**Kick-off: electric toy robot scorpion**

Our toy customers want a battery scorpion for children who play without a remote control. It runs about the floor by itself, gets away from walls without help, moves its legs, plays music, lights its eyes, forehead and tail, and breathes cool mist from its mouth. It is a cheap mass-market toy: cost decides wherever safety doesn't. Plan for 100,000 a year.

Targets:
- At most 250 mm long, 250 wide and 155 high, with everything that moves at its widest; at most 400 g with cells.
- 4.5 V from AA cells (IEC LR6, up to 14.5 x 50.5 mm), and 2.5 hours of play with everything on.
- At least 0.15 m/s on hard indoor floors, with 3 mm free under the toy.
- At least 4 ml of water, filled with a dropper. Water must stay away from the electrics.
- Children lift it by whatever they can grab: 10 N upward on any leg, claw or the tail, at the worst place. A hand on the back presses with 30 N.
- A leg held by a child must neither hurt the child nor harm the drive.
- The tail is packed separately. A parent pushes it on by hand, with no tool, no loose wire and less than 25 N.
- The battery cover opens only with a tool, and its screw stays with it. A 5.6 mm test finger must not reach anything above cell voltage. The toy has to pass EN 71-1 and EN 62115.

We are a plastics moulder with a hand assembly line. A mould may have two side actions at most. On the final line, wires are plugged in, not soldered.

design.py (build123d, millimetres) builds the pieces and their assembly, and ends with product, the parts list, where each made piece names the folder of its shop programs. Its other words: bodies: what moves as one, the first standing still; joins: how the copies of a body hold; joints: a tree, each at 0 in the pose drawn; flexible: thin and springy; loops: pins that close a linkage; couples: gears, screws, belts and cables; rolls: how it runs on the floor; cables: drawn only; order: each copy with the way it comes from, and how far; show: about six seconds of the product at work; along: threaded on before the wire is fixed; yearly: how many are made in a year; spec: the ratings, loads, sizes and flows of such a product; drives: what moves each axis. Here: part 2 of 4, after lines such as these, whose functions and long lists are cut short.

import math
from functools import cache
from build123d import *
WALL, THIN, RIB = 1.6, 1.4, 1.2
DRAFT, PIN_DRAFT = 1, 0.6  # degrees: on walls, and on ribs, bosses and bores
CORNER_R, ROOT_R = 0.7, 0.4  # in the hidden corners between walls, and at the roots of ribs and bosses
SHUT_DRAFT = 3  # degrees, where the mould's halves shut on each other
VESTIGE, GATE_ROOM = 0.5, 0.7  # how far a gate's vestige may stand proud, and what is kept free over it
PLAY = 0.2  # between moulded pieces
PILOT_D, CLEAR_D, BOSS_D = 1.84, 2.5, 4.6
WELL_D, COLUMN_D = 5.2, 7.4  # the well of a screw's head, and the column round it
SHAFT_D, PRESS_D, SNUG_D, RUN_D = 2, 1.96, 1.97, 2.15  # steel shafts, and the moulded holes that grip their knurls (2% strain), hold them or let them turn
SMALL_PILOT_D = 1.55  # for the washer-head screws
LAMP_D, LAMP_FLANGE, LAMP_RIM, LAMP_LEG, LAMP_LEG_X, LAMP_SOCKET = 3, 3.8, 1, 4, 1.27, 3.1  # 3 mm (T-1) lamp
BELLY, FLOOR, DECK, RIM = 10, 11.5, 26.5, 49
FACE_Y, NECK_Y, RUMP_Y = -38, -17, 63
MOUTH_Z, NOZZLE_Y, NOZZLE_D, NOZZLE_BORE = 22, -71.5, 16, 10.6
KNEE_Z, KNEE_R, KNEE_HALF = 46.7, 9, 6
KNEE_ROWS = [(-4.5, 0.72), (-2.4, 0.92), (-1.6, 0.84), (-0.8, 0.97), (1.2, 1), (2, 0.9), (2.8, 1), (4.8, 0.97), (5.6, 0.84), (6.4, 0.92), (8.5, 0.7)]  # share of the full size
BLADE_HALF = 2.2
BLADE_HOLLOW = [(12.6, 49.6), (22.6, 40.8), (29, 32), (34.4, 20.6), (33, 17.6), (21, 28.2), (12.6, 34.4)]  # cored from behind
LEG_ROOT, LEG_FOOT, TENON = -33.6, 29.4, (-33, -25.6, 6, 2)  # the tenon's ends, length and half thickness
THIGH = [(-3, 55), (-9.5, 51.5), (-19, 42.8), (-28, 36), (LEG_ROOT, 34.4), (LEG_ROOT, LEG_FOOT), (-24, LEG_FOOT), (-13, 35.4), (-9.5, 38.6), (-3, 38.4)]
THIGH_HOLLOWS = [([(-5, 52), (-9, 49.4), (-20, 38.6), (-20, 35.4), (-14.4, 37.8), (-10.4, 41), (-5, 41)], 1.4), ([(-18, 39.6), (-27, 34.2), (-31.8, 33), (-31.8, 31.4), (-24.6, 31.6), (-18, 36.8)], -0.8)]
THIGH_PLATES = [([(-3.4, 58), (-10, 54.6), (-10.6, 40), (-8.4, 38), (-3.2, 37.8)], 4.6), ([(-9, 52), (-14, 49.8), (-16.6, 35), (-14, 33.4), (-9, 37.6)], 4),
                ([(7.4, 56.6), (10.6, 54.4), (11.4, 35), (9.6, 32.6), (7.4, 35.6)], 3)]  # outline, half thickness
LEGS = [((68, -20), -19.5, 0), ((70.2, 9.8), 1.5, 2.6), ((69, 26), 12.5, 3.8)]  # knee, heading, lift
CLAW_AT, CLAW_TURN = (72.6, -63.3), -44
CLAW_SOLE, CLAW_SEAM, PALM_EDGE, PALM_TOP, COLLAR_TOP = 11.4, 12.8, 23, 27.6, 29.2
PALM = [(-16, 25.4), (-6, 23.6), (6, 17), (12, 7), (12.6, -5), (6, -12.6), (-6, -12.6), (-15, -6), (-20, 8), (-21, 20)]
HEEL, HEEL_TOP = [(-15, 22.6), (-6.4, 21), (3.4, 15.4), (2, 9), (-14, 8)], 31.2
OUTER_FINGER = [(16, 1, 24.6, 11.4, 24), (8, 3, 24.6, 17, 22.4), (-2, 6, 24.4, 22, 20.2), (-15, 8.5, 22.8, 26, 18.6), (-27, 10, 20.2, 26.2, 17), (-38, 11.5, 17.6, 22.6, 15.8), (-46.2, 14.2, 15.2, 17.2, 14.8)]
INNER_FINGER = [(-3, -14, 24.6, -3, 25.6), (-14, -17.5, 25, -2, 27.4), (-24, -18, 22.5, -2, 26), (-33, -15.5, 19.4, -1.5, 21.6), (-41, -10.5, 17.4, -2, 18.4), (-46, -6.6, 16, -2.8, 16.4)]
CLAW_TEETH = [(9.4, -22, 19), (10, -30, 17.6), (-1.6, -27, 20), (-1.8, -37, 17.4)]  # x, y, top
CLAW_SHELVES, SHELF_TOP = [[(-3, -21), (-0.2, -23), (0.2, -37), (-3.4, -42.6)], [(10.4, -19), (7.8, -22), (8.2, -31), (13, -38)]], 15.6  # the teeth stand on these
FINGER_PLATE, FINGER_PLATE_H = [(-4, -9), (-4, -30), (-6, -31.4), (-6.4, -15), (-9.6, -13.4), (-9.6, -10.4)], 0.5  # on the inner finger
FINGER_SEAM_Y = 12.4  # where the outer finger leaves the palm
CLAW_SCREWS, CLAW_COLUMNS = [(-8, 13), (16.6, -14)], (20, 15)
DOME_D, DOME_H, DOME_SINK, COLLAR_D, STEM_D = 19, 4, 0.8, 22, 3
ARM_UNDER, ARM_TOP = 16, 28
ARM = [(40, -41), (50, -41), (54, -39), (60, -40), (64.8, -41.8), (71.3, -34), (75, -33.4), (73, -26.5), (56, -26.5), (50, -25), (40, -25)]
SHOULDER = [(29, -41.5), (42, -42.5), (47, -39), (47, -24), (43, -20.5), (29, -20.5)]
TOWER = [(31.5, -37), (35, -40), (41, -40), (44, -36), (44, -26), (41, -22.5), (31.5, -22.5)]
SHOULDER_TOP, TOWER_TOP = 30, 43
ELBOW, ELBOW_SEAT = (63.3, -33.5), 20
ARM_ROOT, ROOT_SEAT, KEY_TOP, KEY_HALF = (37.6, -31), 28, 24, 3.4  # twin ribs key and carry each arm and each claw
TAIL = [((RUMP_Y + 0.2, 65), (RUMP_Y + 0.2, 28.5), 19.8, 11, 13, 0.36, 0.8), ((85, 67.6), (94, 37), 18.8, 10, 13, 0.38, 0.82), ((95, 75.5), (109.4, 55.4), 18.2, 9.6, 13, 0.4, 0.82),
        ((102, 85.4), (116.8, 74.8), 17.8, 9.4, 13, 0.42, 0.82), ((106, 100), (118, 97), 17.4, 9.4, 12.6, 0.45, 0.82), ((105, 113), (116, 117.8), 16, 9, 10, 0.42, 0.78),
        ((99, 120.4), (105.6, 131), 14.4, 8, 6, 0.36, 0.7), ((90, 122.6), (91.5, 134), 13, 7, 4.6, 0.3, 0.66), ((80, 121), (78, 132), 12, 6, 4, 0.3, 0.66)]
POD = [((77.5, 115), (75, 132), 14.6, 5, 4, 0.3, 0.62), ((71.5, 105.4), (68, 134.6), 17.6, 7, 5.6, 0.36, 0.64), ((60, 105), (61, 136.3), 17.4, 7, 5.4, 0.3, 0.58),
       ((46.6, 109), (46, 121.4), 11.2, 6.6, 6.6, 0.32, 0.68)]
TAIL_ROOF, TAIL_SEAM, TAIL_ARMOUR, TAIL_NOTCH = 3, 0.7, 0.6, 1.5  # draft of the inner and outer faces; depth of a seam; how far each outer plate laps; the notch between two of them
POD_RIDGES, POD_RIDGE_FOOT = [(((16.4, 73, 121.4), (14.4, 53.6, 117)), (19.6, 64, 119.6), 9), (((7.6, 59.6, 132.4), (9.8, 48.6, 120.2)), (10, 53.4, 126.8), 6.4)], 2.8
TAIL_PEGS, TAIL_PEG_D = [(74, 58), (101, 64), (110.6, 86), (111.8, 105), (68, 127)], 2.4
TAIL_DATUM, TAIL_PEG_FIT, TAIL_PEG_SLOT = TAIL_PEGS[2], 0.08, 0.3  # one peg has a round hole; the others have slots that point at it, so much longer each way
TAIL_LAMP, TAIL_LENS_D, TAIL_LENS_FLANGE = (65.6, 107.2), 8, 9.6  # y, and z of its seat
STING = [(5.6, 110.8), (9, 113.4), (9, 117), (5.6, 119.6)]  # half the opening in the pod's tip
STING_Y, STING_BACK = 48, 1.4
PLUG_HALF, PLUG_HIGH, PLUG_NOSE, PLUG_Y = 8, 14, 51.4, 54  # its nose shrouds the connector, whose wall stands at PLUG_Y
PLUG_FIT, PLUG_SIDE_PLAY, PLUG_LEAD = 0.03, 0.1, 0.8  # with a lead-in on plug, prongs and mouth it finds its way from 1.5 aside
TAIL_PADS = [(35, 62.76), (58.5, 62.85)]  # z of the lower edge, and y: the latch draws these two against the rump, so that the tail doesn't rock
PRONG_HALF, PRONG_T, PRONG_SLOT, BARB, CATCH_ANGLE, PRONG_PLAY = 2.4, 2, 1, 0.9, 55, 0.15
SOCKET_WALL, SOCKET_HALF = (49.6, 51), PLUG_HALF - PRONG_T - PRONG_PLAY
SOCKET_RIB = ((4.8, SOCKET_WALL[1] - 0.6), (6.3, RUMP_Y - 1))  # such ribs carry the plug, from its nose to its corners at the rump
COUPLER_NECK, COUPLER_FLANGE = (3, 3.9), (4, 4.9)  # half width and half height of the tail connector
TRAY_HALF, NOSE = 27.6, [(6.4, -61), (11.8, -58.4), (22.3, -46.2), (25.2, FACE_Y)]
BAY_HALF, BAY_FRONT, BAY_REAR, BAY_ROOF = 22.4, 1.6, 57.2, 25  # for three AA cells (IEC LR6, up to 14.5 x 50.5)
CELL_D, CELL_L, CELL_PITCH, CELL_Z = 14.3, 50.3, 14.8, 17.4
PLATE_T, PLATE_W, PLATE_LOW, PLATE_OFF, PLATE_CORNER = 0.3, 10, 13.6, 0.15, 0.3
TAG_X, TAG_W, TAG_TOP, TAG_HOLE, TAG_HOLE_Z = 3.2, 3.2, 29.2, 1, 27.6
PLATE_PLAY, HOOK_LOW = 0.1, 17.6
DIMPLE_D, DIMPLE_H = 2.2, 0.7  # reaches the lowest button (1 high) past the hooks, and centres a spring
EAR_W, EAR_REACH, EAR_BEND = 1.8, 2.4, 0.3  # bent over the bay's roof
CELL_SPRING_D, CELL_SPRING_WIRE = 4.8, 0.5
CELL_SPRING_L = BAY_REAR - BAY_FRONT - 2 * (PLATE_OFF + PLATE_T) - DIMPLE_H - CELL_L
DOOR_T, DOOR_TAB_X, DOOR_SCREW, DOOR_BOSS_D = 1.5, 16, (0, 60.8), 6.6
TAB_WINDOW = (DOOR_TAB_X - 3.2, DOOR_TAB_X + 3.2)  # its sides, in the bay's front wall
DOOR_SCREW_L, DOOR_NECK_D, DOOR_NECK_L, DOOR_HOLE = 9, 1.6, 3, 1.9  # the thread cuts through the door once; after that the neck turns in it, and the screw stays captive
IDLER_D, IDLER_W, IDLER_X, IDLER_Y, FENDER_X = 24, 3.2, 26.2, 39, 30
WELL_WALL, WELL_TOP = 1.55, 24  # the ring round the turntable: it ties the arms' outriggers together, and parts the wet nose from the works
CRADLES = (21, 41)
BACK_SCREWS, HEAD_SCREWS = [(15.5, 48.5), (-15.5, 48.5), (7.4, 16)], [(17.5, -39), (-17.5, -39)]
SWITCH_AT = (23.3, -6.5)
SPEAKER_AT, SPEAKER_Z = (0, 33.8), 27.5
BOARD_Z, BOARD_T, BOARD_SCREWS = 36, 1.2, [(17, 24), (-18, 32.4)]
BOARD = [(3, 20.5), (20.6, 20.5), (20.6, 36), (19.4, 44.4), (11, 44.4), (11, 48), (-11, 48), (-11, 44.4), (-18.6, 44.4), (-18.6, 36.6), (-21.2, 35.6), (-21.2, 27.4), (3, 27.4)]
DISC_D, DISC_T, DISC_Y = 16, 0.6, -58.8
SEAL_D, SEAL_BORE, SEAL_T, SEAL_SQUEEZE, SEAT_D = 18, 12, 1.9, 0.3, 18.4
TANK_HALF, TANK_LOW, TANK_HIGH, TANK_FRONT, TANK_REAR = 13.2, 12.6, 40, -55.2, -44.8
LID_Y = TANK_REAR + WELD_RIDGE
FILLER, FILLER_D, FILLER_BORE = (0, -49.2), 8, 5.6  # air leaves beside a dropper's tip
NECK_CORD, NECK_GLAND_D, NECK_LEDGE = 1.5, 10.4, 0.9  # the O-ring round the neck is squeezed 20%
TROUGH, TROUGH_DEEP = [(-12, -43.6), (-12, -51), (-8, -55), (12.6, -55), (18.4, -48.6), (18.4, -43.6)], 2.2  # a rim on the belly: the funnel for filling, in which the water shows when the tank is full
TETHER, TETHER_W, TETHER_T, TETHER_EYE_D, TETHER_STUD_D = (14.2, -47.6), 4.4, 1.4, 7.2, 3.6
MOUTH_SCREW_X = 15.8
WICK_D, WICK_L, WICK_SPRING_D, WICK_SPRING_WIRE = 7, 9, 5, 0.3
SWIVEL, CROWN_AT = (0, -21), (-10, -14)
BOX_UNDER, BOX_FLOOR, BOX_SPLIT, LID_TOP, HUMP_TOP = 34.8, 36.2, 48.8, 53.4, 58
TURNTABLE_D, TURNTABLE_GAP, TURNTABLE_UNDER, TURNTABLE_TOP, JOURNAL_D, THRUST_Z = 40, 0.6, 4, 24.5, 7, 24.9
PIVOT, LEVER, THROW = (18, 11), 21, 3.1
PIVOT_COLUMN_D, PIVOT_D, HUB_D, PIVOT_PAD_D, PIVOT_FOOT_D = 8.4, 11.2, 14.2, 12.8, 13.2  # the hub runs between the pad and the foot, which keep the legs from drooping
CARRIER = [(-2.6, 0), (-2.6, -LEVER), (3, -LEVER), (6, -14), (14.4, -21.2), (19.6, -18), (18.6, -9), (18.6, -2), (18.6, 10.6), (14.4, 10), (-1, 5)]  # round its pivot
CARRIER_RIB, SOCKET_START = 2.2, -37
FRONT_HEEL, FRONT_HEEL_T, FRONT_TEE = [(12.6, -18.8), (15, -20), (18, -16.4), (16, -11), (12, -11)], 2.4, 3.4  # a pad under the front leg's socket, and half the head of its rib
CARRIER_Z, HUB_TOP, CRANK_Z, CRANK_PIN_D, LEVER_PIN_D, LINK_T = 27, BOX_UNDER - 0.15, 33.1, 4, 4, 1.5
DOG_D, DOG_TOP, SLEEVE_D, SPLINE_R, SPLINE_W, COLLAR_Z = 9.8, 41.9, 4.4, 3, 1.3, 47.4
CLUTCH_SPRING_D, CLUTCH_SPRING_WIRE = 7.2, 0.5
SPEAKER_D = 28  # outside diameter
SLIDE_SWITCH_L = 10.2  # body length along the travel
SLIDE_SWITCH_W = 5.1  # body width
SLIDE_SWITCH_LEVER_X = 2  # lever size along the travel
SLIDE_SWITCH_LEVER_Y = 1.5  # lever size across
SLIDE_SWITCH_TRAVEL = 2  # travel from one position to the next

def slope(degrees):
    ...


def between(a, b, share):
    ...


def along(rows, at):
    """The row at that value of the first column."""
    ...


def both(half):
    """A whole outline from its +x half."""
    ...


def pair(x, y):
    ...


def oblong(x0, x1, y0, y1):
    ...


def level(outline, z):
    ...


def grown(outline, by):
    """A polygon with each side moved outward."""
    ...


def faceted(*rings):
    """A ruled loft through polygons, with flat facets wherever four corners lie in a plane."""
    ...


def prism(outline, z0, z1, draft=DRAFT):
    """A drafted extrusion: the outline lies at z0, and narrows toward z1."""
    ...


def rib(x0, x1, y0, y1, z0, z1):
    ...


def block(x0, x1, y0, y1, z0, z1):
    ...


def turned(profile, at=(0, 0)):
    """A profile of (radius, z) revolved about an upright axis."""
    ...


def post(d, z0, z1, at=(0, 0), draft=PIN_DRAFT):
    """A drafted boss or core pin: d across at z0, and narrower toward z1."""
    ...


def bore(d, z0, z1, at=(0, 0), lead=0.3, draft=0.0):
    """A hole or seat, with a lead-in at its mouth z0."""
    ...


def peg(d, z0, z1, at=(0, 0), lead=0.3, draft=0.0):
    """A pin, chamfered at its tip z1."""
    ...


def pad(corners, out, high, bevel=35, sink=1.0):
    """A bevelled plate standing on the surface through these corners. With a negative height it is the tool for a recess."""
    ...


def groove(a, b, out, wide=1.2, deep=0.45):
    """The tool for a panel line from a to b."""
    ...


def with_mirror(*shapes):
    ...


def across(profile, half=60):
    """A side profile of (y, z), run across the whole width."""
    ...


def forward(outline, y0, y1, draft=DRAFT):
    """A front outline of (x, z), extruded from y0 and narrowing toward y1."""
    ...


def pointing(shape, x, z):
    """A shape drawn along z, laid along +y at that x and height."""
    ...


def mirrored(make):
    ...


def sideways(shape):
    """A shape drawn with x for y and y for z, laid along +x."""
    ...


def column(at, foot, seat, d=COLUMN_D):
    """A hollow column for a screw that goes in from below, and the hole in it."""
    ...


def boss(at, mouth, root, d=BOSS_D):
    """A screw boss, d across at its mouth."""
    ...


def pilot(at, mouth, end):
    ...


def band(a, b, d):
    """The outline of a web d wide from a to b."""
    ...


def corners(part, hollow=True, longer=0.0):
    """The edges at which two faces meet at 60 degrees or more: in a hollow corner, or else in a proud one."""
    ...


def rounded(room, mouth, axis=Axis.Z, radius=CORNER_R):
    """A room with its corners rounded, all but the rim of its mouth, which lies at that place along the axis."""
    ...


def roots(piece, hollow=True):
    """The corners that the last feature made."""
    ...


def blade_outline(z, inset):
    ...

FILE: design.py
@cache
def make_leg_left():
    start, end, long, half = TENON
    with BuildPart() as leg:
        add(Solid.make_loft([blade_outline(-BLADE_HALF, 0.5), blade_outline(0, 0), blade_outline(BLADE_HALF, 0.8)], ruled=True))
        add(Solid.make_loft([Wire.make_ellipse(KNEE_R * k, KNEE_HALF * k, Plane.YZ.offset(s)).moved(Pos(0, KNEE_Z)) for s, k in KNEE_ROWS], ruled=True))
        add(faceted(level(grown(THIGH, -0.1), -3.2), level(THIGH, 0), level(grown(THIGH, -0.1), 2.4), level(grown(THIGH, -0.9), 3.2)))
        for outline, thick in THIGH_PLATES:
            add(faceted(level(grown(outline, -0.5), -thick), level(outline, 0), level(grown(outline, -0.3), thick - 0.8), level(grown(outline, -1), thick)))
        tenon = oblong(start, end, -half, half)
        add(faceted(*[[(x, LEG_FOOT + y, z) for x, z in grown(tenon, -lead)] for y, lead in ((1, 0), (0.4 - long, 0), (-long, 0.4))]))
        add(pad(level([(12.6, 49.8), (22.6, 41), (29, 32.2), (34.6, 20.6), (24.6, 31.4), (12.6, 39.6)], BLADE_HALF), (0, 0, 1), 0.6, 50, 0.2))  # raised panel
        add([groove((13, 36.4, BLADE_HALF), (22.6, 29, BLADE_HALF), (0, 0, 1), 1), groove((22.6, 29.2, BLADE_HALF + 0.02), (34.6, 16, BLADE_HALF + 0.02), (0, 0, 1), 0.9),
             groove((20.4, 40, BLADE_HALF + 0.6), (26.6, 33, BLADE_HALF + 0.6), (0, 0, 1), 1.4, 0.5)], mode=Mode.SUBTRACT)
        add([prism(BLADE_HOLLOW, -3, 0.5, 3), *[prism(hollow, -5, floor, 2) for hollow, floor in THIGH_HOLLOWS], prism(oblong(-2.8, 6.6, KNEE_Z - 5.2, KNEE_Z + 5.2), -7, 2.4, 3)], mode=Mode.SUBTRACT)
    return leg.part


def make_leg_right():
    with BuildPart() as leg:
        add(make_leg_left())
        mirror(about=Plane.XY, mode=Mode.REPLACE)
    return leg.part


def leg_place(knee, heading, lift, side=1):
    return Pos(side * knee[0], knee[1], lift) * Rot(0, 0, heading if side > 0 else 180 - heading) * Rot(90, 0, 0)


def leg_frame(knee, heading):
    """A leg's plan, seen from its carrier's pivot."""
    return Pos(knee[0] - PIVOT[0], knee[1] - PIVOT[1]) * Rot(0, 0, heading)


def mortises():
    start, end, _, half = TENON
    return [leg_frame(knee, heading) * rib(start - 0.15, end + 0.15, -half - 0.14, half + 0.14, LEG_FOOT + lift + 0.5, LEG_FOOT - 7) for knee, heading, lift in LEGS]


@cache
def make_carrier_left():
    """Round its pivot."""
    _, end, long, half = TENON
    frames, socket = [leg_frame(knee, heading) for knee, heading, _ in LEGS], oblong(SOCKET_START, end + 1.6, -half - 1.7, half + 1.7)
    with BuildPart() as carrier:
        add([block(-30, 30, -30, 30, CARRIER_Z, LEG_FOOT), post(HUB_D, CARRIER_Z, HUB_TOP)])
        for frame in frames:  # a rib from the hub to each leg's root, which ends short of the leg's gate
            bend = tuple((frame * Pos(SOCKET_START, 0)).position)[:2]
            add(prism(band((0, 0), bend, CARRIER_RIB), CARRIER_Z + 1, BOX_UNDER - 0.4, PIN_DRAFT))
        fillet(corners(carrier.part, longer=CARRIER_RIB + 0.1), ROOT_R)
        add(prism(CARRIER, CARRIER_Z, BOX_UNDER, 0) + post(HUB_D + RIB, CARRIER_Z, BOX_UNDER, draft=0), mode=Mode.INTERSECT)  # the plate, which runs round the hub
        add(prism(FRONT_HEEL, CARRIER_Z, CARRIER_Z - FRONT_HEEL_T))  # the front socket is the lowest: this pad and the head of its rib carry its moment
        fillet(roots(carrier), ROOT_R)
        add([frame * prism(socket, CARRIER_Z, LEG_FOOT - long - 0.6) for frame in frames])
        fillet(roots(carrier).sort_by(SortBy.LENGTH)[-len(LEGS):], ROOT_R)
        for frame, (_, _, lift) in zip(frames, LEGS):
            add([frame * prism(socket, CARRIER_Z, LEG_FOOT + lift), frame * rib(SOCKET_START - 0.7, LEG_ROOT - GATE_ROOM, -CARRIER_RIB / 2, CARRIER_RIB / 2, CARRIER_Z + 1, BOX_UNDER - 0.4)])
        add(frames[0] * rib(SOCKET_START + 0.2, LEG_ROOT - GATE_ROOM, -FRONT_TEE, FRONT_TEE, CARRIER_Z + 1, BOX_UNDER - 0.4))
        fillet(roots(carrier).sort_by(SortBy.LENGTH)[-1], ROOT_R)
        add([post(LEVER_PIN_D + 2.4, CARRIER_Z, LEG_FOOT + 0.1, (0, -LEVER)), peg(LEVER_PIN_D, LEG_FOOT, BOX_UNDER - 0.4, (0, -LEVER), 0.5, PIN_DRAFT)])
        add(mortises() + [bore(PIVOT_D + PLAY, HUB_TOP, CARRIER_Z, draft=PIN_DRAFT)], mode=Mode.SUBTRACT)
    return carrier.part


def make_carrier_right():
    return mirrored(make_carrier_left)


# ---- Pincers

CLAW_PLACE = Pos(*CLAW_AT) * Rot(0, 0, CLAW_TURN)


def finger(rows, inset=0.0):
    wires = []
    for k, (y, x0, z0, x1, z1) in enumerate(rows):
        x0, x1, z0, z1, low = x0 + inset, x1 - inset, z0 - inset, z1 - inset, CLAW_SEAM - bool(inset)
        edge, lean = min(0.22 * (x1 - x0), 1.6), {0: -0.04, len(rows) - 1: 0.04}.get(k, 0)
        lean0, lean1, rise = 0.06 * (z0 - low), 0.06 * (z1 - low), 0.45 * edge
        section = [(x0, low), (x0 + lean0, z0 - rise), (x0 + lean0 + edge, z0 + rise / 2), (x1 - lean1 - edge, z1 + rise), (x1 - lean1, z1 - rise / 2), (x1, low)]
        wires.append(Wire.make_polygon([(x, y - inset * 1.4 * (k == 0) + lean * (z - low), z) for x, z in section]))
    return Solid.make_loft(wires)


def palm(inset=0.0):
    return faceted(level(grown(PALM, -inset), CLAW_SEAM - bool(inset)), level(grown(PALM, -inset - 0.5), PALM_EDGE - inset / 2), level(grown(PALM, -inset * 0.6 - 3.4), PALM_TOP - inset))


def heel(inset=0.0):
    return faceted(level(grown(HEEL, 0.8 - inset), PALM_EDGE + 1.4), level(grown(HEEL, -2 - inset / 2), HEEL_TOP - inset))


def finger_seam():
    """A V down the outer finger's side, which leans in with it."""
    _, _, _, x, top = along(OUTER_FINGER, FINGER_SEAM_Y)
    return faceted(*[level([(x - deep, FINGER_SEAM_Y - 0.4), (x - deep + 3, FINGER_SEAM_Y - 2.4), (x - deep + 0.6, FINGER_SEAM_Y + 3)], z) for z, deep in ((CLAW_SEAM - 1, 0.3), (top + 2, 1.2))])


@cache
def claw_skin():
    with BuildPart() as skin:
        add([palm(), finger(OUTER_FINGER), finger(INNER_FINGER)])
        add([heel(), turned([(0, PALM_EDGE), (COLLAR_D / 2 + 0.8, PALM_EDGE), (COLLAR_D / 2 + 0.5, PALM_TOP + 0.2), (COLLAR_D / 2 - 0.5, COLLAR_TOP), (0, COLLAR_TOP)])])
        for x, y, top in CLAW_TEETH:
            add(prism([(x - 3.2, y - 1.3), (x, y - 2.8), (x + 3.2, y - 1.3), (x + 3.2, y + 1.3), (x, y + 2.8), (x - 3.2, y + 1.3)], CLAW_SEAM, top, 4))
        add([prism(shelf, CLAW_SEAM, SHELF_TOP, 4) for shelf in CLAW_SHELVES])
        add(Pos(0, 0, FINGER_PLATE_H) * finger(INNER_FINGER) & prism(FINGER_PLATE, 20, COLLAR_TOP, 2))
        add(finger_seam(), mode=Mode.SUBTRACT)
    return skin.part


def on_finger(rows, y, share):
    """A point on top of a finger, and the normal there."""
    _, x0, _, x1, _ = along(rows, y)
    return claw_skin().find_intersection_points(Axis((x0 + (x1 - x0) * share, y, 50), (0, 0, -1)))[0]


def claw_rooms():
    return [palm(WALL), heel(WALL) - post(COLLAR_D, PALM_EDGE, HEEL_TOP, draft=3), finger(OUTER_FINGER[:-1], WALL), finger(INNER_FINGER[:-1], WALL)]


@cache
def make_claw_left():
    with BuildPart() as room:
        add(claw_rooms())
        add([boss(at, seat, HEEL_TOP) for at, seat in zip(CLAW_SCREWS, CLAW_COLUMNS)] + [boss((0, 0), PALM_EDGE - 1, 28, 5.4)], mode=Mode.SUBTRACT)
    with BuildPart() as claw:
        add(claw_skin())
        add([groove(on_finger(INNER_FINGER, y, 0.24)[0], *on_finger(INNER_FINGER, y - 3, 0.6)) for y in (-17, -22, -27)], mode=Mode.SUBTRACT)
        add([room.part, wrist_notch()], mode=Mode.SUBTRACT)
        add([pilot(at, seat, top) for at, seat, top in zip(CLAW_SCREWS, CLAW_COLUMNS, (PALM_TOP - WALL, 20.1))], mode=Mode.SUBTRACT)
        add([bore(DOME_D + PLAY, COLLAR_TOP, COLLAR_TOP - DOME_SINK, lead=0), bore(STEM_D + 0.08, COLLAR_TOP - DOME_SINK, PALM_EDGE - 1)], mode=Mode.SUBTRACT)
    return claw.part


def make_claw_right():
    return mirrored(make_claw_left)


def elbow_in_claw():
    return tuple((CLAW_PLACE.inverse() * Pos(*ELBOW)).position)[:2]


def wrist():
    """In the claw's frame: from the elbow, with x toward the nearer screw."""
    return Pos(*elbow_in_claw()) * Rot(0, 0, bearing_to(elbow_in_claw(), CLAW_SCREWS[0]))


def key_notch(x0, x1, foot, top):
    """The window for twin ribs. It fits them at their top, and its edges lean for the mould's shut-off."""
    return prism(oblong(x0, x1, -KEY_HALF, KEY_HALF), top + 0.1, foot - 1, -SHUT_DRAFT)


def wrist_notch():
    return wrist() * key_notch(4, 10.4, CLAW_SEAM, ELBOW_SEAT)


def twin_ribs(x0, x1, z0, z1):
    return [rib(x0, x1, y, y + WALL, z0, z1) for y in (-KEY_HALF, KEY_HALF - WALL)]


def claw_columns():
    return [column(at, CLAW_SOLE, seat) for at, seat in zip(CLAW_SCREWS, CLAW_COLUMNS)] + [column(elbow_in_claw(), CLAW_SOLE, ELBOW_SEAT)]


@cache
def make_claw_base_left():
    """Closes the claw from below and carries it on the arm."""
    x, y = elbow_in_claw()
    with BuildPart() as base:
        extrude(claw_skin().faces().filter_by(Plane.XY).filter_by_position(Axis.Z, CLAW_SEAM - 0.01, CLAW_SEAM + 0.01), CLAW_SEAM - CLAW_SOLE, dir=(0, 0, -1))
        add(prism([(x - 5, y - 3), (x - 2, y - 6), (x + 10, y - 6), (x + 10, y + 5), (x - 2, y + 5.4), (x - 5, y + 3)], CLAW_SOLE, CLAW_SEAM, 0))
        span = math.dist((x, y), CLAW_SCREWS[0])
        add([wrist() * web for web in (*twin_ribs(0, span, CLAW_SOLE + 0.5, ELBOW_SEAT), rib(0, span, -2, 2, CLAW_SOLE + 0.5, CLAW_SEAM + WALL))])  # a channel from the elbow to the palm
        add(prism(band(CLAW_SCREWS[0], (3, -6), WALL), CLAW_SOLE + 0.5, ELBOW_SEAT - 3, PIN_DRAFT))
        fillet(corners(base.part, longer=5), ROOT_R)
        add([peg(2.4, CLAW_SEAM, CLAW_SEAM + 2, at) for at in ((-12.8, -27), (-5, -27))])  # enter the inner finger
        for outside, well in claw_columns():
            add(outside)
            add(well, mode=Mode.SUBTRACT)
    return base.part


def make_claw_base_right():
    return mirrored(make_claw_base_left)


@cache
def make_claw_boss():
    r, rise = DOME_D / 2, DOME_H - DOME_SINK
    with BuildPart() as dome:
        with BuildSketch(Plane.XZ):
            with BuildLine():
                Polyline((0, DOME_H), (0, -5.4), (STEM_D / 2 - 0.4, -5.4), (STEM_D / 2, -5), (STEM_D / 2, DOME_H - THIN), (5, 1.7), (r - 1.7, 0), (r, 0), (r, DOME_SINK))
                RadiusArc((0, DOME_H), (r, DOME_SINK), (r * r + rise * rise) / (2 * rise))
            make_face()
        revolve(axis=Axis.Z)
    return dome.part


def arm_bodies(inset=0.0):
    def bevelled(outline, top, edge):
        return faceted(level(grown(outline, -inset), ARM_UNDER - bool(inset)), level(grown(outline, -inset - (top - ARM_UNDER) * slope(1.2)), top - edge - inset / 2),
                       level(grown(outline, -inset * 0.7 - 0.5 - edge * 0.6), top - inset))
    return [bevelled(ARM, ARM_TOP, 1.5), bevelled(SHOULDER, SHOULDER_TOP, 2), bevelled(TOWER, TOWER_TOP, 3)]


def arm_notches():
    return [Pos(0, ARM_ROOT[1]) * key_notch(28, 32, ARM_UNDER, KEY_TOP), CLAW_PLACE * wrist() * key_notch(3.6, 8.6, ARM_UNDER, ELBOW_SEAT)]


@cache
def make_arm_left():
    with BuildPart() as room:
        add(arm_bodies(WALL))
        fillet(corners(room.part, hollow=False, longer=5).filter_by_position(Axis.Z, ARM_UNDER, TOWER_TOP), CORNER_R)
        add([boss(ARM_ROOT, ROOT_SEAT, TOWER_TOP), boss(ELBOW, ELBOW_SEAT, ARM_TOP)], mode=Mode.SUBTRACT)
        shoulder_webs = [Pos(*ARM_ROOT) * prism(plan, ARM_UNDER + 1, TOWER_TOP, -PIN_DRAFT) for plan in (oblong(-0.5, 0.5, -12, 12), oblong(0, 9, -0.5, 0.5))]
        add([web - post(COLUMN_D + 0.15, BELLY, ROOT_SEAT, ARM_ROOT) for web in shoulder_webs], mode=Mode.SUBTRACT)  # hug the chassis's column
        add([CLAW_PLACE * wrist() * prism(plan, ELBOW_SEAT + 0.1, ARM_TOP, -PIN_DRAFT) for plan in (oblong(-THIN / 2, THIN / 2, -13, 13), oblong(-12, 9, -THIN / 2, THIN / 2))], mode=Mode.SUBTRACT)
        for longer, span in ((2, (0, 50)), (4, (50, 80))):  # the shoulder's webs, and the elbow's
            fillet(corners(room.part, hollow=False, longer=longer).filter_by_position(Axis.Z, ELBOW_SEAT + 0.5, TOWER_TOP).filter_by_position(Axis.X, *span), ROOT_R)
    with BuildPart() as arm:
        add(arm_bodies())
        add(turned([(0, ARM_TOP - 1), (4.4, ARM_TOP - 1), (4.2, ARM_TOP + 0.7), (2.8, ARM_TOP + 0.7), (2.4, ARM_TOP + 2), (0, ARM_TOP + 2)], ELBOW))  # elbow stud
        add([turned([(1, TOWER_TOP - 1), (2.1, TOWER_TOP - 1), (1.9, TOWER_TOP + 0.7), (1.1, TOWER_TOP + 0.7)], (39, y)) for y in (-33.6, -28)])  # rings on the shoulder
        add(pad(level(oblong(48.4, 56, -36.6, -29), ARM_TOP), (0, 0, 1), 0.7, 45, 0.2))
        add([room.part, *arm_notches()], mode=Mode.SUBTRACT)
        add([pilot(ARM_ROOT, ROOT_SEAT, TOWER_TOP - WALL), pilot(ELBOW, ELBOW_SEAT, ARM_TOP - 0.6)], mode=Mode.SUBTRACT)
    return arm.part


def make_arm_right():
    return mirrored(make_arm_left)


# ---- Tail, in a left and a right half

def tail_ring(station, inset=0.0, armour=0.0, shift=0.0, lean=0.0, notch=0.0):
    """Half the tail's section, from the inner face's middle round to the outer face's."""
    inner, outer, half, face, back, start, end = station
    inner, outer = Vector(0, *inner), Vector(0, *outer)
    deep, way = (outer - inner).length + armour - notch, (outer - inner).normalized()
    onward = Vector(1, 0, 0).cross(way)
    outline = both([(0, 0), (face, face * slope(TAIL_ROOF)), (half - notch / 3, start * deep), (half - notch, end * deep), (back - notch / 2, deep - back * slope(TAIL_ROOF)), (0, deep)])
    return [inner + way * n + Vector(x, 0, 0) + onward * (shift + lean * x * slope(DRAFT)) for x, n in grown(outline, -inset)[:6]]


def tail_station(stations, k, share):
    a, b = stations[k], stations[k + 1]
    return between(a[0], b[0], share), between(a[1], b[1], share), *between(a[2:], b[2:], share)


def on_tail(stations, k, share, way, armour=0.0):
    """A point of segment k: way runs from 0 in the middle of the inner face to 5 in the middle of the outer face."""
    ring, corner = tail_ring(tail_station(stations, k, share), armour=armour * share), min(int(way), 4)
    return ring[corner] + (ring[corner + 1] - ring[corner]) * (way - corner)


def tail_notch(k):
    return TAIL_NOTCH * min(math.dist(*TAIL[k + 1][:2]) / 20, 1)


def tail_body():
    rings = [tail_ring(TAIL[0], lean=1)]
    for k in range(len(TAIL) - 1):
        step = 0.9 / math.dist(TAIL[k][0], TAIL[k + 1][0])
        rings += [tail_ring(tail_station(TAIL, k, step))] * bool(k) + [tail_ring(tail_station(TAIL, k, 1 - step), armour=TAIL_ARMOUR), tail_ring(TAIL[k + 1], TAIL_SEAM, notch=tail_notch(k))]
    return faceted(*rings, *map(tail_ring, POD[:-1]), tail_ring(POD[-1], lean=-1))


def tail_room():
    wall = WALL + 0.1
    rings = [tail_ring(TAIL[0], wall, shift=WALL, lean=1)]
    for k in range(len(TAIL) - 1):
        step = 2.6 / math.dist(TAIL[k][0], TAIL[k + 1][0])
        rings += [tail_ring(tail_station(TAIL, k, share), wall) for share in (step, 1 - step)] + [tail_ring(TAIL[k + 1], wall + 0.2, notch=tail_notch(k))]
    return faceted(*rings, *[tail_ring(s, wall + 0.5, shift=shift) for s, shift in zip(POD, (1, 0.6, -0.3))], tail_ring(POD[-1], 1.1, shift=-WALL, lean=-1))


def tail_openings():
    """The plug's room, and the seats of the connector, the lens and the sting."""
    x, z = (v + 0.05 for v in COUPLER_NECK)
    lamp_y, seat = TAIL_LAMP
    low, high = RIM - PLUG_HIGH / 2 + THIN, RIM + PLUG_HIGH / 2 - THIN
    deep = PLUG_HALF - PRONG_T
    lean = deep * slope(SHUT_DRAFT)  # the mould shuts at the open nose
    nose = faceted(level(oblong(PLUG_NOSE - 0.7, PLUG_Y, low, high), 0), level(oblong(PLUG_NOSE - 0.7 + lean, PLUG_Y - deep * slope(DRAFT), low + lean, high - lean), deep))
    return [sideways(nose), sideways(prism(oblong(PLUG_Y + 1.3, RUMP_Y + 3, low, high), 0, deep)),
            block(-1, x, PLUG_Y - 1, PLUG_Y + 2, RIM - z, RIM + z),
            turned([(0, seat - 4), (TAIL_LENS_D / 2 + 0.05, seat - 4), (TAIL_LENS_D / 2 + 0.05, seat), (TAIL_LENS_FLANGE / 2 + GATE_ROOM, seat), (TAIL_LENS_FLANGE / 2 + GATE_ROOM, seat + 2), (0, seat + 2)], (0, lamp_y)),
            forward(both([(0, STING[0][1] - 0.2), *STING, (0, STING[-1][1] + 0.2)]), STING_Y + 0.5, 44, 0)]


def ridge(start, end, crest, wide):
    """An almond that runs from start to end on the pod, and rises to the crest between them."""
    start, end, crest = Vector(start), Vector(end), Vector(crest)
    run = (end - start).normalized()
    up = (crest - start) - run * (crest - start).dot(run)
    side, sunk = run.cross(up).normalized() * wide / 2, up.normalized() * POD_RIDGE_FOOT
    sections = ((start, 0.3), (crest - (crest - start).dot(run) * run * 0.4 - up * 0.12, 1), (crest + (end - crest).dot(run) * run * 0.3 - up * 0.1, 1), (end, 0.3))
    return faceted(*[[p + side * 0.12, p - side * 0.12, p - side * size - sunk * size, p + side * size - sunk * size] for p, size in sections])


def tail_details():
    """Raised plates, and the tools for recesses, on the left half."""
    plates, recesses = [], []
    for k in range(len(TAIL) - 1):
        def spot(share, way):
            return on_tail(TAIL, k, share, way, TAIL_ARMOUR)
        middle = (spot(0.5, 0) + spot(0.5, 5)) / 2
        if k < 5:
            for (start, end, wide), high in (((0.2, 0.8, 0.78), 0.7), ((0.34, 0.68, 0.4), 1.3)):  # stepped plates on the inner face
                plates.append(pad([spot(start, -0.2), spot(start + 0.03, wide), spot(end - 0.03, wide), spot(end, -0.2)], spot(0.5, 0) - middle, high, 55, 0.3))
            plates.append(pad([spot(s, way) for s, way in ((0.2, 1.2), (0.8, 1.2), (0.8, 1.55), (0.55, 1.82), (0.2, 1.82))], spot(0.5, 1.5) - middle, 0.5, 28, 0.3))
        if k < 5:  # a notch across each outer plate's corner
            corner, back = spot(0.5, 3), spot(0.5, 3.7)
            recesses.append(groove(corner + (corner - back) * 0.4, back, corner + back - middle * 2, 1.6, 0.55))
        recesses.append(pad([spot(s, way) for s, way in ((0.2, 2.2), (0.7, 2.2), (0.82, 2.8), (0.32, 2.8))], (1, 0, 0), -0.5, 50, 0.3))
    def pod(k, share, way):
        return on_tail(POD, k, share, way)
    for ends, crest, wide in POD_RIDGES:
        plates.append(ridge(*ends, crest, wide))
    plates.append(pad([pod(1, 0.03, 5.5), pod(1, 0.1, 4.15), pod(1, 0.9, 4.15), pod(1, 0.97, 5.5)], (0, 0, 1), 1.2, 40, 0.3))  # crown of the pod
    recesses.append(groove(pod(1, 0.1, 3.85), pod(1, 0.1, 3.2), (1, 0, 1)))
    return plates, recesses


def prong_room(out, front=SOCKET_WALL[0] - 5, draft=PIN_DRAFT):
    """Frees the prong from the plug, as far out as that x."""
    half = PRONG_HALF + PRONG_SLOT
    return sideways(prism(oblong(front, RUMP_Y, RIM - half - 0.1, RIM + half + 0.1), 0, out, draft))


def prong():
    inner, catch = PLUG_HALF - PRONG_T, SOCKET_WALL[0] + PRONG_PLAY / slope(CATCH_ANGLE)
    crest, tip = catch - BARB / slope(CATCH_ANGLE), catch - 3.8
    barb = [(inner, catch), (inner - BARB, crest), (inner - BARB, crest - 0.6), (inner + 0.6, tip)]
    return prism([(PLUG_HALF - PLUG_LEAD, tip), (PLUG_HALF, tip + 2 * PLUG_LEAD), (PLUG_HALF, RUMP_Y + 0.5), (inner, RUMP_Y + 0.5), *barb], RIM - PRONG_HALF, RIM + PRONG_HALF, 0)


def tail_plug_body():
    def section(x, cut):
        nose, half = PLUG_NOSE + x * slope(PIN_DRAFT), PLUG_HIGH / 2 - cut
        return [(x, y, RIM + z) for z, y in both([(half - PLUG_LEAD, nose), (half, nose + 2 * PLUG_LEAD), (half, RUMP_Y + 1)])]
    return faceted(section(0, 0), section(PLUG_HALF - 0.6, 0.08), section(PLUG_HALF, 0.68))

def peg_slot(at, *rows):
    """An oval through rows of (z, width), which points at the datum peg; at that peg it is round."""
    if at == TAIL_DATUM:
        return turned([(0, rows[0][0]), *[(wide / 2, z) for z, wide in rows], (0, rows[-1][0])], at)
    with BuildPart() as slot:
        for z, wide in rows:
            with BuildSketch(Plane.XY.offset(z)), Locations(at):
                SlotCenterToCenter(2 * TAIL_PEG_SLOT, wide, rotation=bearing_to(at, TAIL_DATUM))
        loft(ruled=True)
    return slot.part


def socket_boss(at):
    return peg_slot(at, (0, BOSS_D), (22, BOSS_D + 2 * 22 * slope(PIN_DRAFT)))


def peg_socket(at):
    """A slot holds its peg by the flanks, and takes up the two halves' unlike shrinkage."""
    d, deep, lead = TAIL_PEG_D + TAIL_PEG_FIT, 11, 0.3
    return peg_slot(at, (0, d + 2 * lead), (lead, d), (deep, d - 2 * deep * slope(PIN_DRAFT)))


@cache
def tail_half(pegs):
    plates, recesses = tail_details()
    with BuildPart() as room:
        add(tail_room())
        fillet(corners(room.part, hollow=False).filter_by_position(Axis.Y, RUMP_Y, RUMP_Y + 3).filter_by_position(Axis.Z, 0, 70).filter_by_position(Axis.X, 1, 30), CORNER_R)  # round the root's wall
        add([sideways(boss(at, 0, 22, 3.4) if pegs else socket_boss(at)) for at in TAIL_PEGS], mode=Mode.SUBTRACT)
        add(sideways(prism(oblong(RUMP_Y, RUMP_Y + 6, RIM - RIB / 2, RIM + RIB / 2), PLUG_HALF - PRONG_T, 22, -PIN_DRAFT)), mode=Mode.SUBTRACT)  # backs the prong's root
        fillet(roots(room, hollow=False).filter_by_position(Axis.X, PLUG_HALF, 30), ROOT_R)
    with BuildPart() as tail:
        add(tail_body())
        add(plates)
        split(bisect_by=Plane.YZ)
        add(recesses, mode=Mode.SUBTRACT)
        add([tail_plug_body(), *[sideways(rib(y, RUMP_Y + 1, z, z + 2.5, 0, 6)) for z, y in TAIL_PADS]])
        add([room.part, *tail_openings(), prong_room(PLUG_HALF + 1)], mode=Mode.SUBTRACT)
        add(prong())
        if pegs:
            add([sideways(peg(TAIL_PEG_D, 0, -4, at, 0.4, PIN_DRAFT)) for at in TAIL_PEGS])
        else:
            add([sideways(peg_socket(at)) for at in TAIL_PEGS], mode=Mode.SUBTRACT)
    return tail.part


def make_tail_left():
    return tail_half(True)


def make_tail_right():
    return mirrored(lambda: tail_half(False))


@cache
def make_sting():
    outline = both([(0, STING[0][1] - 0.2), *STING, (0, STING[-1][1] + 0.2)])
    middle = (STING[0][1] + STING[-1][1]) / 2
    with BuildPart() as sting:
        add(forward(grown(outline, -0.08), STING_Y + 0.6, STING_Y - 0.6, 0))
        add(forward(grown(outline, 0.45), STING_Y + 0.2, STING_Y + STING_BACK, 0))  # flange
        add(forward(both([(4.6, middle - 0.6), (7.4, middle + 1.4), (4.6, middle + 3.8)]), STING_Y - 0.6, STING_Y - 2.2, 28))
    return sting.part


@cache
def make_tail_lens():
    """Along z, from the seat of its flange."""
    r = TAIL_LENS_D / 2
    with BuildPart() as lens:
        with BuildSketch(Plane.XZ):
            with BuildLine():
                Polyline((r, -2.2), (r, 0), (TAIL_LENS_FLANGE / 2, 0), (TAIL_LENS_FLANGE / 2, 1.1), (2.6, 1.1), (2.55, 2.6), (LAMP_SOCKET / 2, 2.6), (LAMP_SOCKET / 2, -0.8), (0.6, -1.8), (0, -1.8), (0, -3.4))
                ThreePointArc((0, -3.4), (2.1, -3.1), (r, -2.2))
            make_face()
        revolve(axis=Axis.Z)
    return lens.part


# ---- Chassis and battery bay

BRIDGE_W = CELL_PITCH + PLATE_W
PLATES = [(CELL_PITCH, PLATE_W, 1), (-CELL_PITCH / 2, BRIDGE_W, 1), (CELL_PITCH / 2, BRIDGE_W, -1), (-CELL_PITCH, PLATE_W, -1)]  # x, width, and the way that it looks


def bay_end(way):
    """The frame of the bay's front (1) or rear (-1) wall: y points into the bay."""
    return Pos(0, BAY_FRONT) if way > 0 else Pos(0, BAY_REAR) * Rot(0, 0, 180)


def chassis_columns():
    return [*[column(at, BAY_ROOF, RIM) for at in BACK_SCREWS], *[column(at, BELLY, BOX_UNDER) for at in HEAD_SCREWS], *[column(at, BELLY, ROOT_SEAT) for at in pair(*ARM_ROOT)],
            *[column(at, BAY_ROOF, BOX_UNDER, PIVOT_COLUMN_D) for at in pair(*PIVOT)]]


def well_webs():
    """On the left: they tie the side wall, behind the arm's twin ribs, to the turntable's ring."""
    ys = ARM_ROOT[1] - KEY_HALF + WALL / 2 + 1, ARM_ROOT[1] + KEY_HALF - WALL / 2, -24.1
    return [prism(band((TRAY_HALF - WALL / 2, y), (0, y), WALL), BELLY + 0.5, WELL_TOP, PIN_DRAFT) for y in ys]


def head_webs():
    """On the left: they tie the head's column to the side wall and the turntable's ring."""
    plans = band((TRAY_HALF - WALL / 2, FACE_Y + 1), HEAD_SCREWS[0], WALL), band(HEAD_SCREWS[0], SWIVEL, 4)
    return [prism(plan, BELLY + 0.5, WELL_TOP, PIN_DRAFT) for plan in plans]


def fender(x0, x1, grow):
    r, z = IDLER_D / 2 + 0.8 + grow, IDLER_D / 2
    rings = [(BELLY - (not grow), r + 0.2), (z + 5, r - 0.3), (BAY_ROOF + grow, 5.5 + grow)]
    return faceted(*[level(oblong(x0 + (h - BELLY) * slope(PIN_DRAFT), x1 - (h - BELLY) * slope(PIN_DRAFT), IDLER_Y - half, IDLER_Y + half), h) for h, half in rings])


def chassis_hollows():
    """What opens downward."""
    bay = prism(oblong(-BAY_HALF, BAY_HALF, BAY_FRONT - 0.05, BAY_REAR + 0.05), BELLY - 1, BAY_ROOF, PIN_DRAFT)
    tabs = with_mirror(block(*TAB_WINDOW, BAY_FRONT - WALL - 0.1, BAY_FRONT + 1, BELLY - 1, FLOOR + 1.6))
    bay = bay.fillet(CORNER_R, bay.edges().filter_by_position(Axis.Z, BELLY, DECK) - bay.edges().filter_by(Axis.X))  # the contact plates stand in its end corners
    return [bay, *tabs, *with_mirror(rounded(fender(IDLER_X - IDLER_W / 2 - 0.45, IDLER_X + IDLER_W / 2 + 0.45, 0), BELLY - 1))]


def idler_holes():
    return with_mirror(sideways(bore(SNUG_D, FENDER_X, BAY_HALF - 0.5, (IDLER_Y, IDLER_D / 2), 0.25)))


def outrigger():
    """Carries the left arm, on a column and twin ribs."""
    x, y = ARM_ROOT
    with BuildPart() as bracket:
        add(prism(oblong(TRAY_HALF - 1, x + 4.6, y - 5.4, y + 5.4), BELLY, FLOOR + 0.8, 0))
        add([post(COLUMN_D, BELLY, ROOT_SEAT, ARM_ROOT), *[Pos(0, y) * web for web in twin_ribs(TRAY_HALF - 1, x - 1, BELLY, KEY_TOP)]])
        fillet(corners(bracket.part, longer=3), ROOT_R)
    return bracket.part


@cache
def make_chassis():
    outer, front = BAY_HALF + WALL + 0.2, BAY_FRONT - WALL - 0.1
    sx, sy = SWITCH_AT
    opening = TURNTABLE_D + 2 * TURNTABLE_GAP
    wide, long = SLIDE_SWITCH_W / 2 + 0.1, SLIDE_SWITCH_L / 2 + 0.1
    with BuildPart() as chassis:
        add(prism(both([*NOSE, (TRAY_HALF, FACE_Y + 0.2), (TRAY_HALF, 2), (outer - 1, 6)]), BELLY, FLOOR, 0))
        add(with_mirror(prism([(TRAY_HALF - WALL, FACE_Y + 0.2), (TRAY_HALF, FACE_Y + 0.2), (TRAY_HALF, 2), (outer - 1, 6), (outer - 1, 3.6), (TRAY_HALF - WALL, 1.3)], BELLY, DECK, PIN_DRAFT)))
        add(prism(oblong(-outer, outer, front, BAY_REAR + WALL + 0.1), BELLY, DECK, PIN_DRAFT))
        add([post(opening + 2 * WELL_WALL, BELLY + 0.5, WELL_TOP, SWIVEL), *with_mirror(*well_webs())])
        fillet(corners(chassis.part, longer=2).filter_by_position(Axis.X, 1 - TRAY_HALF, TRAY_HALF - 1).filter_by_position(Axis.Y, FACE_Y - 10, BAY_FRONT), ROOT_R)
        add([post(COLUMN_D, BAY_ROOF, RIM, at) for at in BACK_SCREWS])
        fillet(roots(chassis), CORNER_R)
        add(with_mirror(outrigger()))
        fillet(roots(chassis).filter_by_position(Axis.Z, FLOOR + 3, KEY_TOP - 3), ROOT_R)
        add(with_mirror(fender(outer - 1, FENDER_X, THIN)))
        for y in (-9, -5, 5, 9):  # ribs on the fenders
            add(with_mirror(rib(FENDER_X - 1, FENDER_X + 0.7, IDLER_Y + y - 0.7, IDLER_Y + y + 0.7, BELLY, 25.6 - abs(y) * 0.6)))
        add(with_mirror(rib(TRAY_HALF - 4, TRAY_HALF - WALL - 0.1, -25, -23.2, BELLY, DECK + 2.4), rib(TRAY_HALF - 3, TRAY_HALF - 1, -25, -23.2, BELLY, DECK)))  # enter the flanks
        half = along([(y, x) for x, y in SOCKET_RIB], BAY_REAR - 0.6)[1] - THIN / 2 - PLAY
        add(rib(-half, half, BAY_REAR - 0.6, BAY_REAR + 0.8, DECK - 0.5, DECK + 2.4))  # enters between the flanks' ribs
        add(post(DOOR_BOSS_D, BELLY, BELLY + DOOR_SCREW_L + 0.6, DOOR_SCREW))
        add(with_mirror(*head_webs()))
        add(prism(grown(TROUGH, THIN), BELLY, BELLY - TROUGH_DEEP, 2) - prism(TROUGH, BELLY, BELLY - TROUGH_DEEP, -2))
        add([post(NECK_GLAND_D + 2, FLOOR - 0.5, TANK_LOW, FILLER), rib(-3, 3, FILLER[1], SWIVEL[1], FLOOR - 0.5, TANK_LOW)])  # socket of the tank's neck
        add([post(TETHER_STUD_D, BELLY, BELLY - TETHER_T + 0.2, TETHER), post(TETHER_STUD_D + 0.6, FLOOR - 0.5, BELLY + 4.2, TETHER)])  # the plug's tether is screwed on here
        add(with_mirror(rib(7.4, 7.4 + THIN, TANK_FRONT + 1, TANK_REAR - 1, FLOOR - 0.5, TANK_LOW)))  # the tank stands on these
        add(rib(sx - wide - THIN, TRAY_HALF - 1, sy - long - THIN, sy + long + THIN, BELLY + 0.5, FLOOR + 3))
        add(turned([(SPEAKER_D / 2 - 2, DECK - 0.5), (SPEAKER_D / 2 + 1.5, DECK - 0.5), (SPEAKER_D / 2 + 1.46, SPEAKER_Z + 1.8), (SPEAKER_D / 2 + 0.1, SPEAKER_Z + 1.8), (SPEAKER_D / 2 + 0.1, SPEAKER_Z), (SPEAKER_D / 2 - 2, SPEAKER_Z)], SPEAKER_AT))
        add([boss(at, BOARD_Z, DECK - 0.5) for at in BOARD_SCREWS])
        add(prism(band(BOARD_SCREWS[1], between(BOARD_SCREWS[1], SPEAKER_AT, 0.19), 3.6), DECK - 0.5, SPEAKER_Z + 1.6))  # ties that boss to the loudspeaker's ring
        add(with_mirror(rib(13.2, 13.2 + WALL, 42.6, 46, DECK - 0.5, BOARD_Z)))  # carry the board's rear edge
        add([post(PIVOT_PAD_D, CARRIER_Z - 0.05, BELLY, at, -PIN_DRAFT) for at in pair(*PIVOT)])  # pads under the carriers' hubs, which run down the bay's sides as buttresses
        add([post(COLUMN_D, BELLY, BOX_UNDER, at) for at in HEAD_SCREWS] + [post(PIVOT_COLUMN_D, BAY_ROOF, BOX_UNDER, at) for at in pair(*PIVOT)])
        add([*chassis_hollows(), post(opening, BELLY, DECK, SWIVEL, -PIN_DRAFT), bore(NECK_GLAND_D, TANK_LOW, BELLY + NECK_LEDGE, FILLER)], mode=Mode.SUBTRACT)
        add(with_mirror(block(*TAB_WINDOW, front - ROOT_R, BAY_FRONT, FLOOR, FLOOR + ROOT_R)), mode=Mode.SUBTRACT)  # the door's tabs lie on a flat floor
        for y in CRADLES:
            with BuildSketch(Plane.XZ.offset(-y - THIN / 2)):
                with Locations((0, BAY_ROOF)):
                    Rectangle(2 * BAY_HALF + 1, 5.6, align=(Align.CENTER, Align.MAX))
                with Locations((0, CELL_Z)), GridLocations(CELL_PITCH, 0, 3, 1):
                    Circle(CELL_D / 2 + 0.1, mode=Mode.SUBTRACT)
                with Locations((0, BAY_ROOF - 4)):
                    Rectangle(2 * BAY_HALF + 1, 5, align=(Align.CENTER, Align.MAX), mode=Mode.SUBTRACT)
            extrude(amount=THIN)
            fillet(roots(chassis).filter_by(Axis.X), ROOT_R)
        for x, width, way in PLATES:  # slots that guide the contact plates by their edges
            for side in (1, -1):
                edge, lean = way * x + side * (width / 2 + PLATE_PLAY), (BAY_ROOF - HOOK_LOW) * slope(PIN_DRAFT)
                root = [(0, -0.5), (1.5, -0.5), (1.5, 1.6), (-0.6, 1.6), (-0.6, 0.5), (0, 0.5)]
                tip = [(dx if at else 0, y) for (at, _), (dx, y) in zip(root, grown(root, -lean))]
                add(bay_end(way) * faceted(*[[(edge + side * dx, y, z) for dx, y in ring] for ring, z in ((root, BAY_ROOF + 0.2), (tip, HOOK_LOW))]))
        add([well for _, well in chassis_columns()] + idler_holes(), mode=Mode.SUBTRACT)
        for x, width, way in PLATES:  # for their ears and solder tags
            reach = TAG_X + TAG_W / 2 if width == PLATE_W else EAR_W / 2
            add(bay_end(way) * block(way * x - reach - PLAY, way * x + EAR_W / 2 + PLAY, 0.06, 1.1, BAY_ROOF - 0.5, DECK + 0.5), mode=Mode.SUBTRACT)
        neck_end = BELLY - DOOR_T + DOOR_NECK_L
        add([bore(CLEAR_D, BELLY, neck_end, DOOR_SCREW), pilot(DOOR_SCREW, neck_end, BELLY + DOOR_SCREW_L - 0.8), *[pilot(at, BOARD_Z, DECK) for at in BOARD_SCREWS]], mode=Mode.SUBTRACT)
        add(bore(SMALL_PILOT_D, BELLY - TETHER_T + 0.2, BELLY + 3.3, TETHER, 0.15), mode=Mode.SUBTRACT)
        add(block(sx - wide, sx + wide, sy - long, sy + long, FLOOR, FLOOR + 4), mode=Mode.SUBTRACT)
        with BuildSketch(Plane.XY.offset(BELLY)):
            with Locations(FILLER):
                Circle(FILLER_D / 2 + PLAY)
            with Locations(SWITCH_AT):
                Rectangle(SLIDE_SWITCH_LEVER_Y + 1, SLIDE_SWITCH_LEVER_X + SLIDE_SWITCH_TRAVEL + 1)
        extrude(amount=FLOOR - BELLY, mode=Mode.SUBTRACT)
        with BuildSketch(Plane.XY.offset(BAY_ROOF)):  # speaker grille
            with Locations((SPEAKER_AT[0], SPEAKER_AT[1] - 1)), GridLocations(4, 0, 5, 1):
                SlotOverall(13, 2.4, rotation=90)
        extrude(amount=DECK - BAY_ROOF, mode=Mode.SUBTRACT)
    return chassis.part


def door_undercuts():
    return with_mirror(block(DOOR_TAB_X - 3, DOOR_TAB_X + 3, BAY_FRONT - WALL - 1.8, BAY_FRONT - WALL + 0.1, BELLY - DOOR_T - 1, FLOOR + 0.1))


@cache
def make_battery_door():
    front, half = BAY_FRONT - WALL + 0.1, BAY_HALF + WALL
    with BuildPart() as door:
        add(prism(both([(half, front), (half, BAY_REAR + WALL), (5, BAY_REAR + WALL), (3, DOOR_SCREW[1] + DOOR_BOSS_D / 2)]), BELLY, BELLY - DOOR_T, 3))
        for x in (DOOR_TAB_X, -DOOR_TAB_X):  # tabs that slide in over the floor
            add(Pos(x, 0) * across([(front, BELLY), (front + RIB, BELLY), (front + RIB, FLOOR + 1.3), (front - 1.4, FLOOR + 1.3), (front - 1.8, FLOOR + 0.8), (front - 1.8, FLOOR + 0.1), (front, FLOOR + 0.1)], 3))
        with BuildSketch(Plane.XY.offset(BELLY)):
            with Locations(DOOR_SCREW):
                Circle(DOOR_HOLE / 2)
            with Locations(SPEAKER_AT), GridLocations(CELL_PITCH, 3.4, 2, 5):  # let the sound out
                SlotOverall(9, 1.6)
        extrude(amount=-DOOR_T, mode=Mode.SUBTRACT)
    return door.part


EAR_TOP = DECK - EAR_BEND - PLATE_LOW  # where the ear's bend starts
EAR_FLAT = math.pi / 2 * (EAR_BEND + PLATE_T / 2) + EAR_REACH


def plate_outline(width):
    """A contact plate's blank: x across, y up from its lower edge. An end plate has a solder tag beside its ear."""
    half, high = width / 2, BAY_ROOF - PLATE_LOW
    near, far, top = TAG_X - TAG_W / 2, TAG_X + TAG_W / 2, TAG_TOP - PLATE_LOW
    ear = both([(EAR_W / 2, high), (EAR_W / 2, EAR_TOP + EAR_FLAT)])
    lug = [(half, high - 1.6), (far, high - 1), (far, top), (near, top), (near, high)]
    return [(-half, 0), (half, 0), *(lug if width == PLATE_W else [(half, high)]), *ear, (-half, high)]


def dimples(width):
    return [(0, CELL_Z - PLATE_LOW)] if width == PLATE_W else pair(CELL_PITCH / 2, CELL_Z - PLATE_LOW)


def contact_blank(width):
    with BuildPart() as blank:
        with BuildSketch() as outline:
            Polygon(*plate_outline(width), align=None)
            fillet(outline.vertices(), PLATE_CORNER)
            if width == PLATE_W:
                with Locations((TAG_X, TAG_HOLE_Z - PLATE_LOW)):
                    Circle(TAG_HOLE / 2, mode=Mode.SUBTRACT)  # for the lead
        extrude(amount=PLATE_T)
        for z, mode in ((PLATE_T, Mode.ADD), (0, Mode.SUBTRACT)):
            with Locations(*level(dimples(width), z)):
                Cone(DIMPLE_D / 2 + DIMPLE_H, DIMPLE_D / 2, DIMPLE_H, align=(Align.CENTER, Align.CENTER, Align.MIN), mode=mode)
    return blank.part


def contact_plate(width):
    """With its ear bent over."""
    blank, above, bend = contact_blank(width), block(-EAR_W / 2 - 0.01, EAR_W / 2 + 0.01, EAR_TOP, 30, -1, 1), Axis((0, EAR_TOP, PLATE_T + EAR_BEND), (1, 0, 0))
    straight = Pos(0, EAR_REACH - EAR_FLAT) * blank & above
    with BuildPart() as plate:
        add(blank)
        add(above, mode=Mode.SUBTRACT)
        revolve(Face(Wire.make_polygon([(x, EAR_TOP, z) for x, z in oblong(-EAR_W / 2, EAR_W / 2, 0, PLATE_T)])), bend, 90)
        add(straight.rotate(bend, 90))
    return plate.part


def make_end_contact():
    return contact_plate(PLATE_W)


def make_bridge_contact():
    return contact_plate(BRIDGE_W)


def plate_place(x, way):
    return bay_end(way) * Pos(way * x, PLATE_OFF, PLATE_LOW) * Rot(0, 0, 180) * Rot(90, 0, 0)


def coil(outer, wire, length):
    with BuildPart() as spring:
        with BuildSketch():
            Circle(outer / 2)
            Circle(outer / 2 - wire, mode=Mode.SUBTRACT)
        extrude(amount=length)
    return spring.part


def make_cell_spring():
    return coil(CELL_SPRING_D, CELL_SPRING_WIRE, CELL_SPRING_L)


def make_wick_spring():
    return coil(WICK_SPRING_D, WICK_SPRING_WIRE, LID_Y - DISC_Y - DISC_T / 2 - WICK_L)


def make_clutch_spring():
    return coil(CLUTCH_SPRING_D, CLUTCH_SPRING_WIRE, COLLAR_Z - DOG_TOP)


def revolved(profile):
    with BuildPart() as piece:
        with BuildSketch(Plane.XZ):
            Polygon(*profile, align=None)
        revolve(axis=Axis.Z)
    return piece.part


@cache
def make_idler():
    r, w, hole = IDLER_D / 2, IDLER_W / 2, RUN_D / 2
    half = [(hole, w - 0.2), (hole + 0.2, w), (2.4, w), (2.6, 0.7), (r - 1.8, 0.7), (r - 1.6, w - 0.2), (r - 0.5, w - 0.2), (r, w - 0.7)]
    return revolved(half + [(x, -z) for x, z in half[::-1]])


def make_board():
    with BuildPart() as board:
        with BuildSketch() as outline:
            Polygon(*BOARD, align=None)
            fillet(outline.vertices(), 1)
            with Locations(*BOARD_SCREWS):
                Circle(CLEAR_D / 2, mode=Mode.SUBTRACT)
        extrude(amount=BOARD_T)
    return board.part


# ---- Mist unit

def tank_outline(inset=0.0):
    return grown(both([(TANK_HALF - 3, TANK_LOW), (TANK_HALF, TANK_LOW + 3), (TANK_HALF, TANK_HIGH - 3.4), (TANK_HALF - 4, TANK_HIGH)]), -inset)


def tank_room():
    return rounded(forward(tank_outline(RIB), TANK_REAR, TANK_FRONT + RIB, PIN_DRAFT), TANK_REAR, Axis.Y)


def tank_ears():
    return [[pointing(shape, x, MOUTH_Z) for shape in (post(7, TANK_REAR, TANK_FRONT), post(4.8, TANK_REAR, TANK_FRONT + RIB))] for x in (MOUTH_SCREW_X, -MOUTH_SCREW_X)]


def filler_hole():
    return bore(FILLER_BORE, BELLY, TANK_LOW + RIB + 0.2, FILLER, 0.3)


@cache
def make_tank():
    with BuildPart() as tank:
        add(forward(tank_outline(), TANK_REAR, TANK_FRONT, PIN_DRAFT))
        add(with_mirror(forward(oblong(TANK_HALF - 1, MOUTH_SCREW_X, MOUTH_Z - 3.3, MOUTH_Z + 3.3), TANK_REAR, TANK_FRONT, PIN_DRAFT)))
        fillet(corners(tank.part), CORNER_R)
        add([ear for ear, _ in tank_ears()])
        add(pointing(turned([(0, TANK_FRONT), (SEAL_D / 2, TANK_FRONT), (SEAL_D / 2, DISC_Y + SEAL_T), (SEAL_D / 2 - 0.3, DISC_Y + SEAL_T - SEAL_SQUEEZE), (SEAL_BORE / 2 + 0.2, DISC_Y + SEAL_T - SEAL_SQUEEZE),
                             (SEAL_BORE / 2, TANK_FRONT - 0.1), (0, TANK_FRONT - 0.1)]), 0, MOUTH_Z))  # presses the seals
        add(peg(FILLER_D, TANK_LOW + 0.5, BELLY, FILLER))
        add([tank_room(), filler_hole(), *[well for _, well in tank_ears()]], mode=Mode.SUBTRACT)
        with BuildSketch(Plane.XZ.offset(-TANK_FRONT - RIB)):  # three fingers guide the wick
            with Locations((0, MOUTH_Z)), PolarLocations(WICK_D / 2 + 0.6, 3, 90):
                Rectangle(1.1, 2.4)
        extrude(amount=-3)
        with BuildSketch(Plane.XZ.offset(-TANK_FRONT - RIB)):
            with Locations((0, MOUTH_Z)):
                Circle(WICK_D / 2 + 0.05)
            with Locations(*pair(MOUTH_SCREW_X, MOUTH_Z)):
                Circle(CLEAR_D / 2)
        extrude(amount=4, mode=Mode.SUBTRACT)
    return tank.part
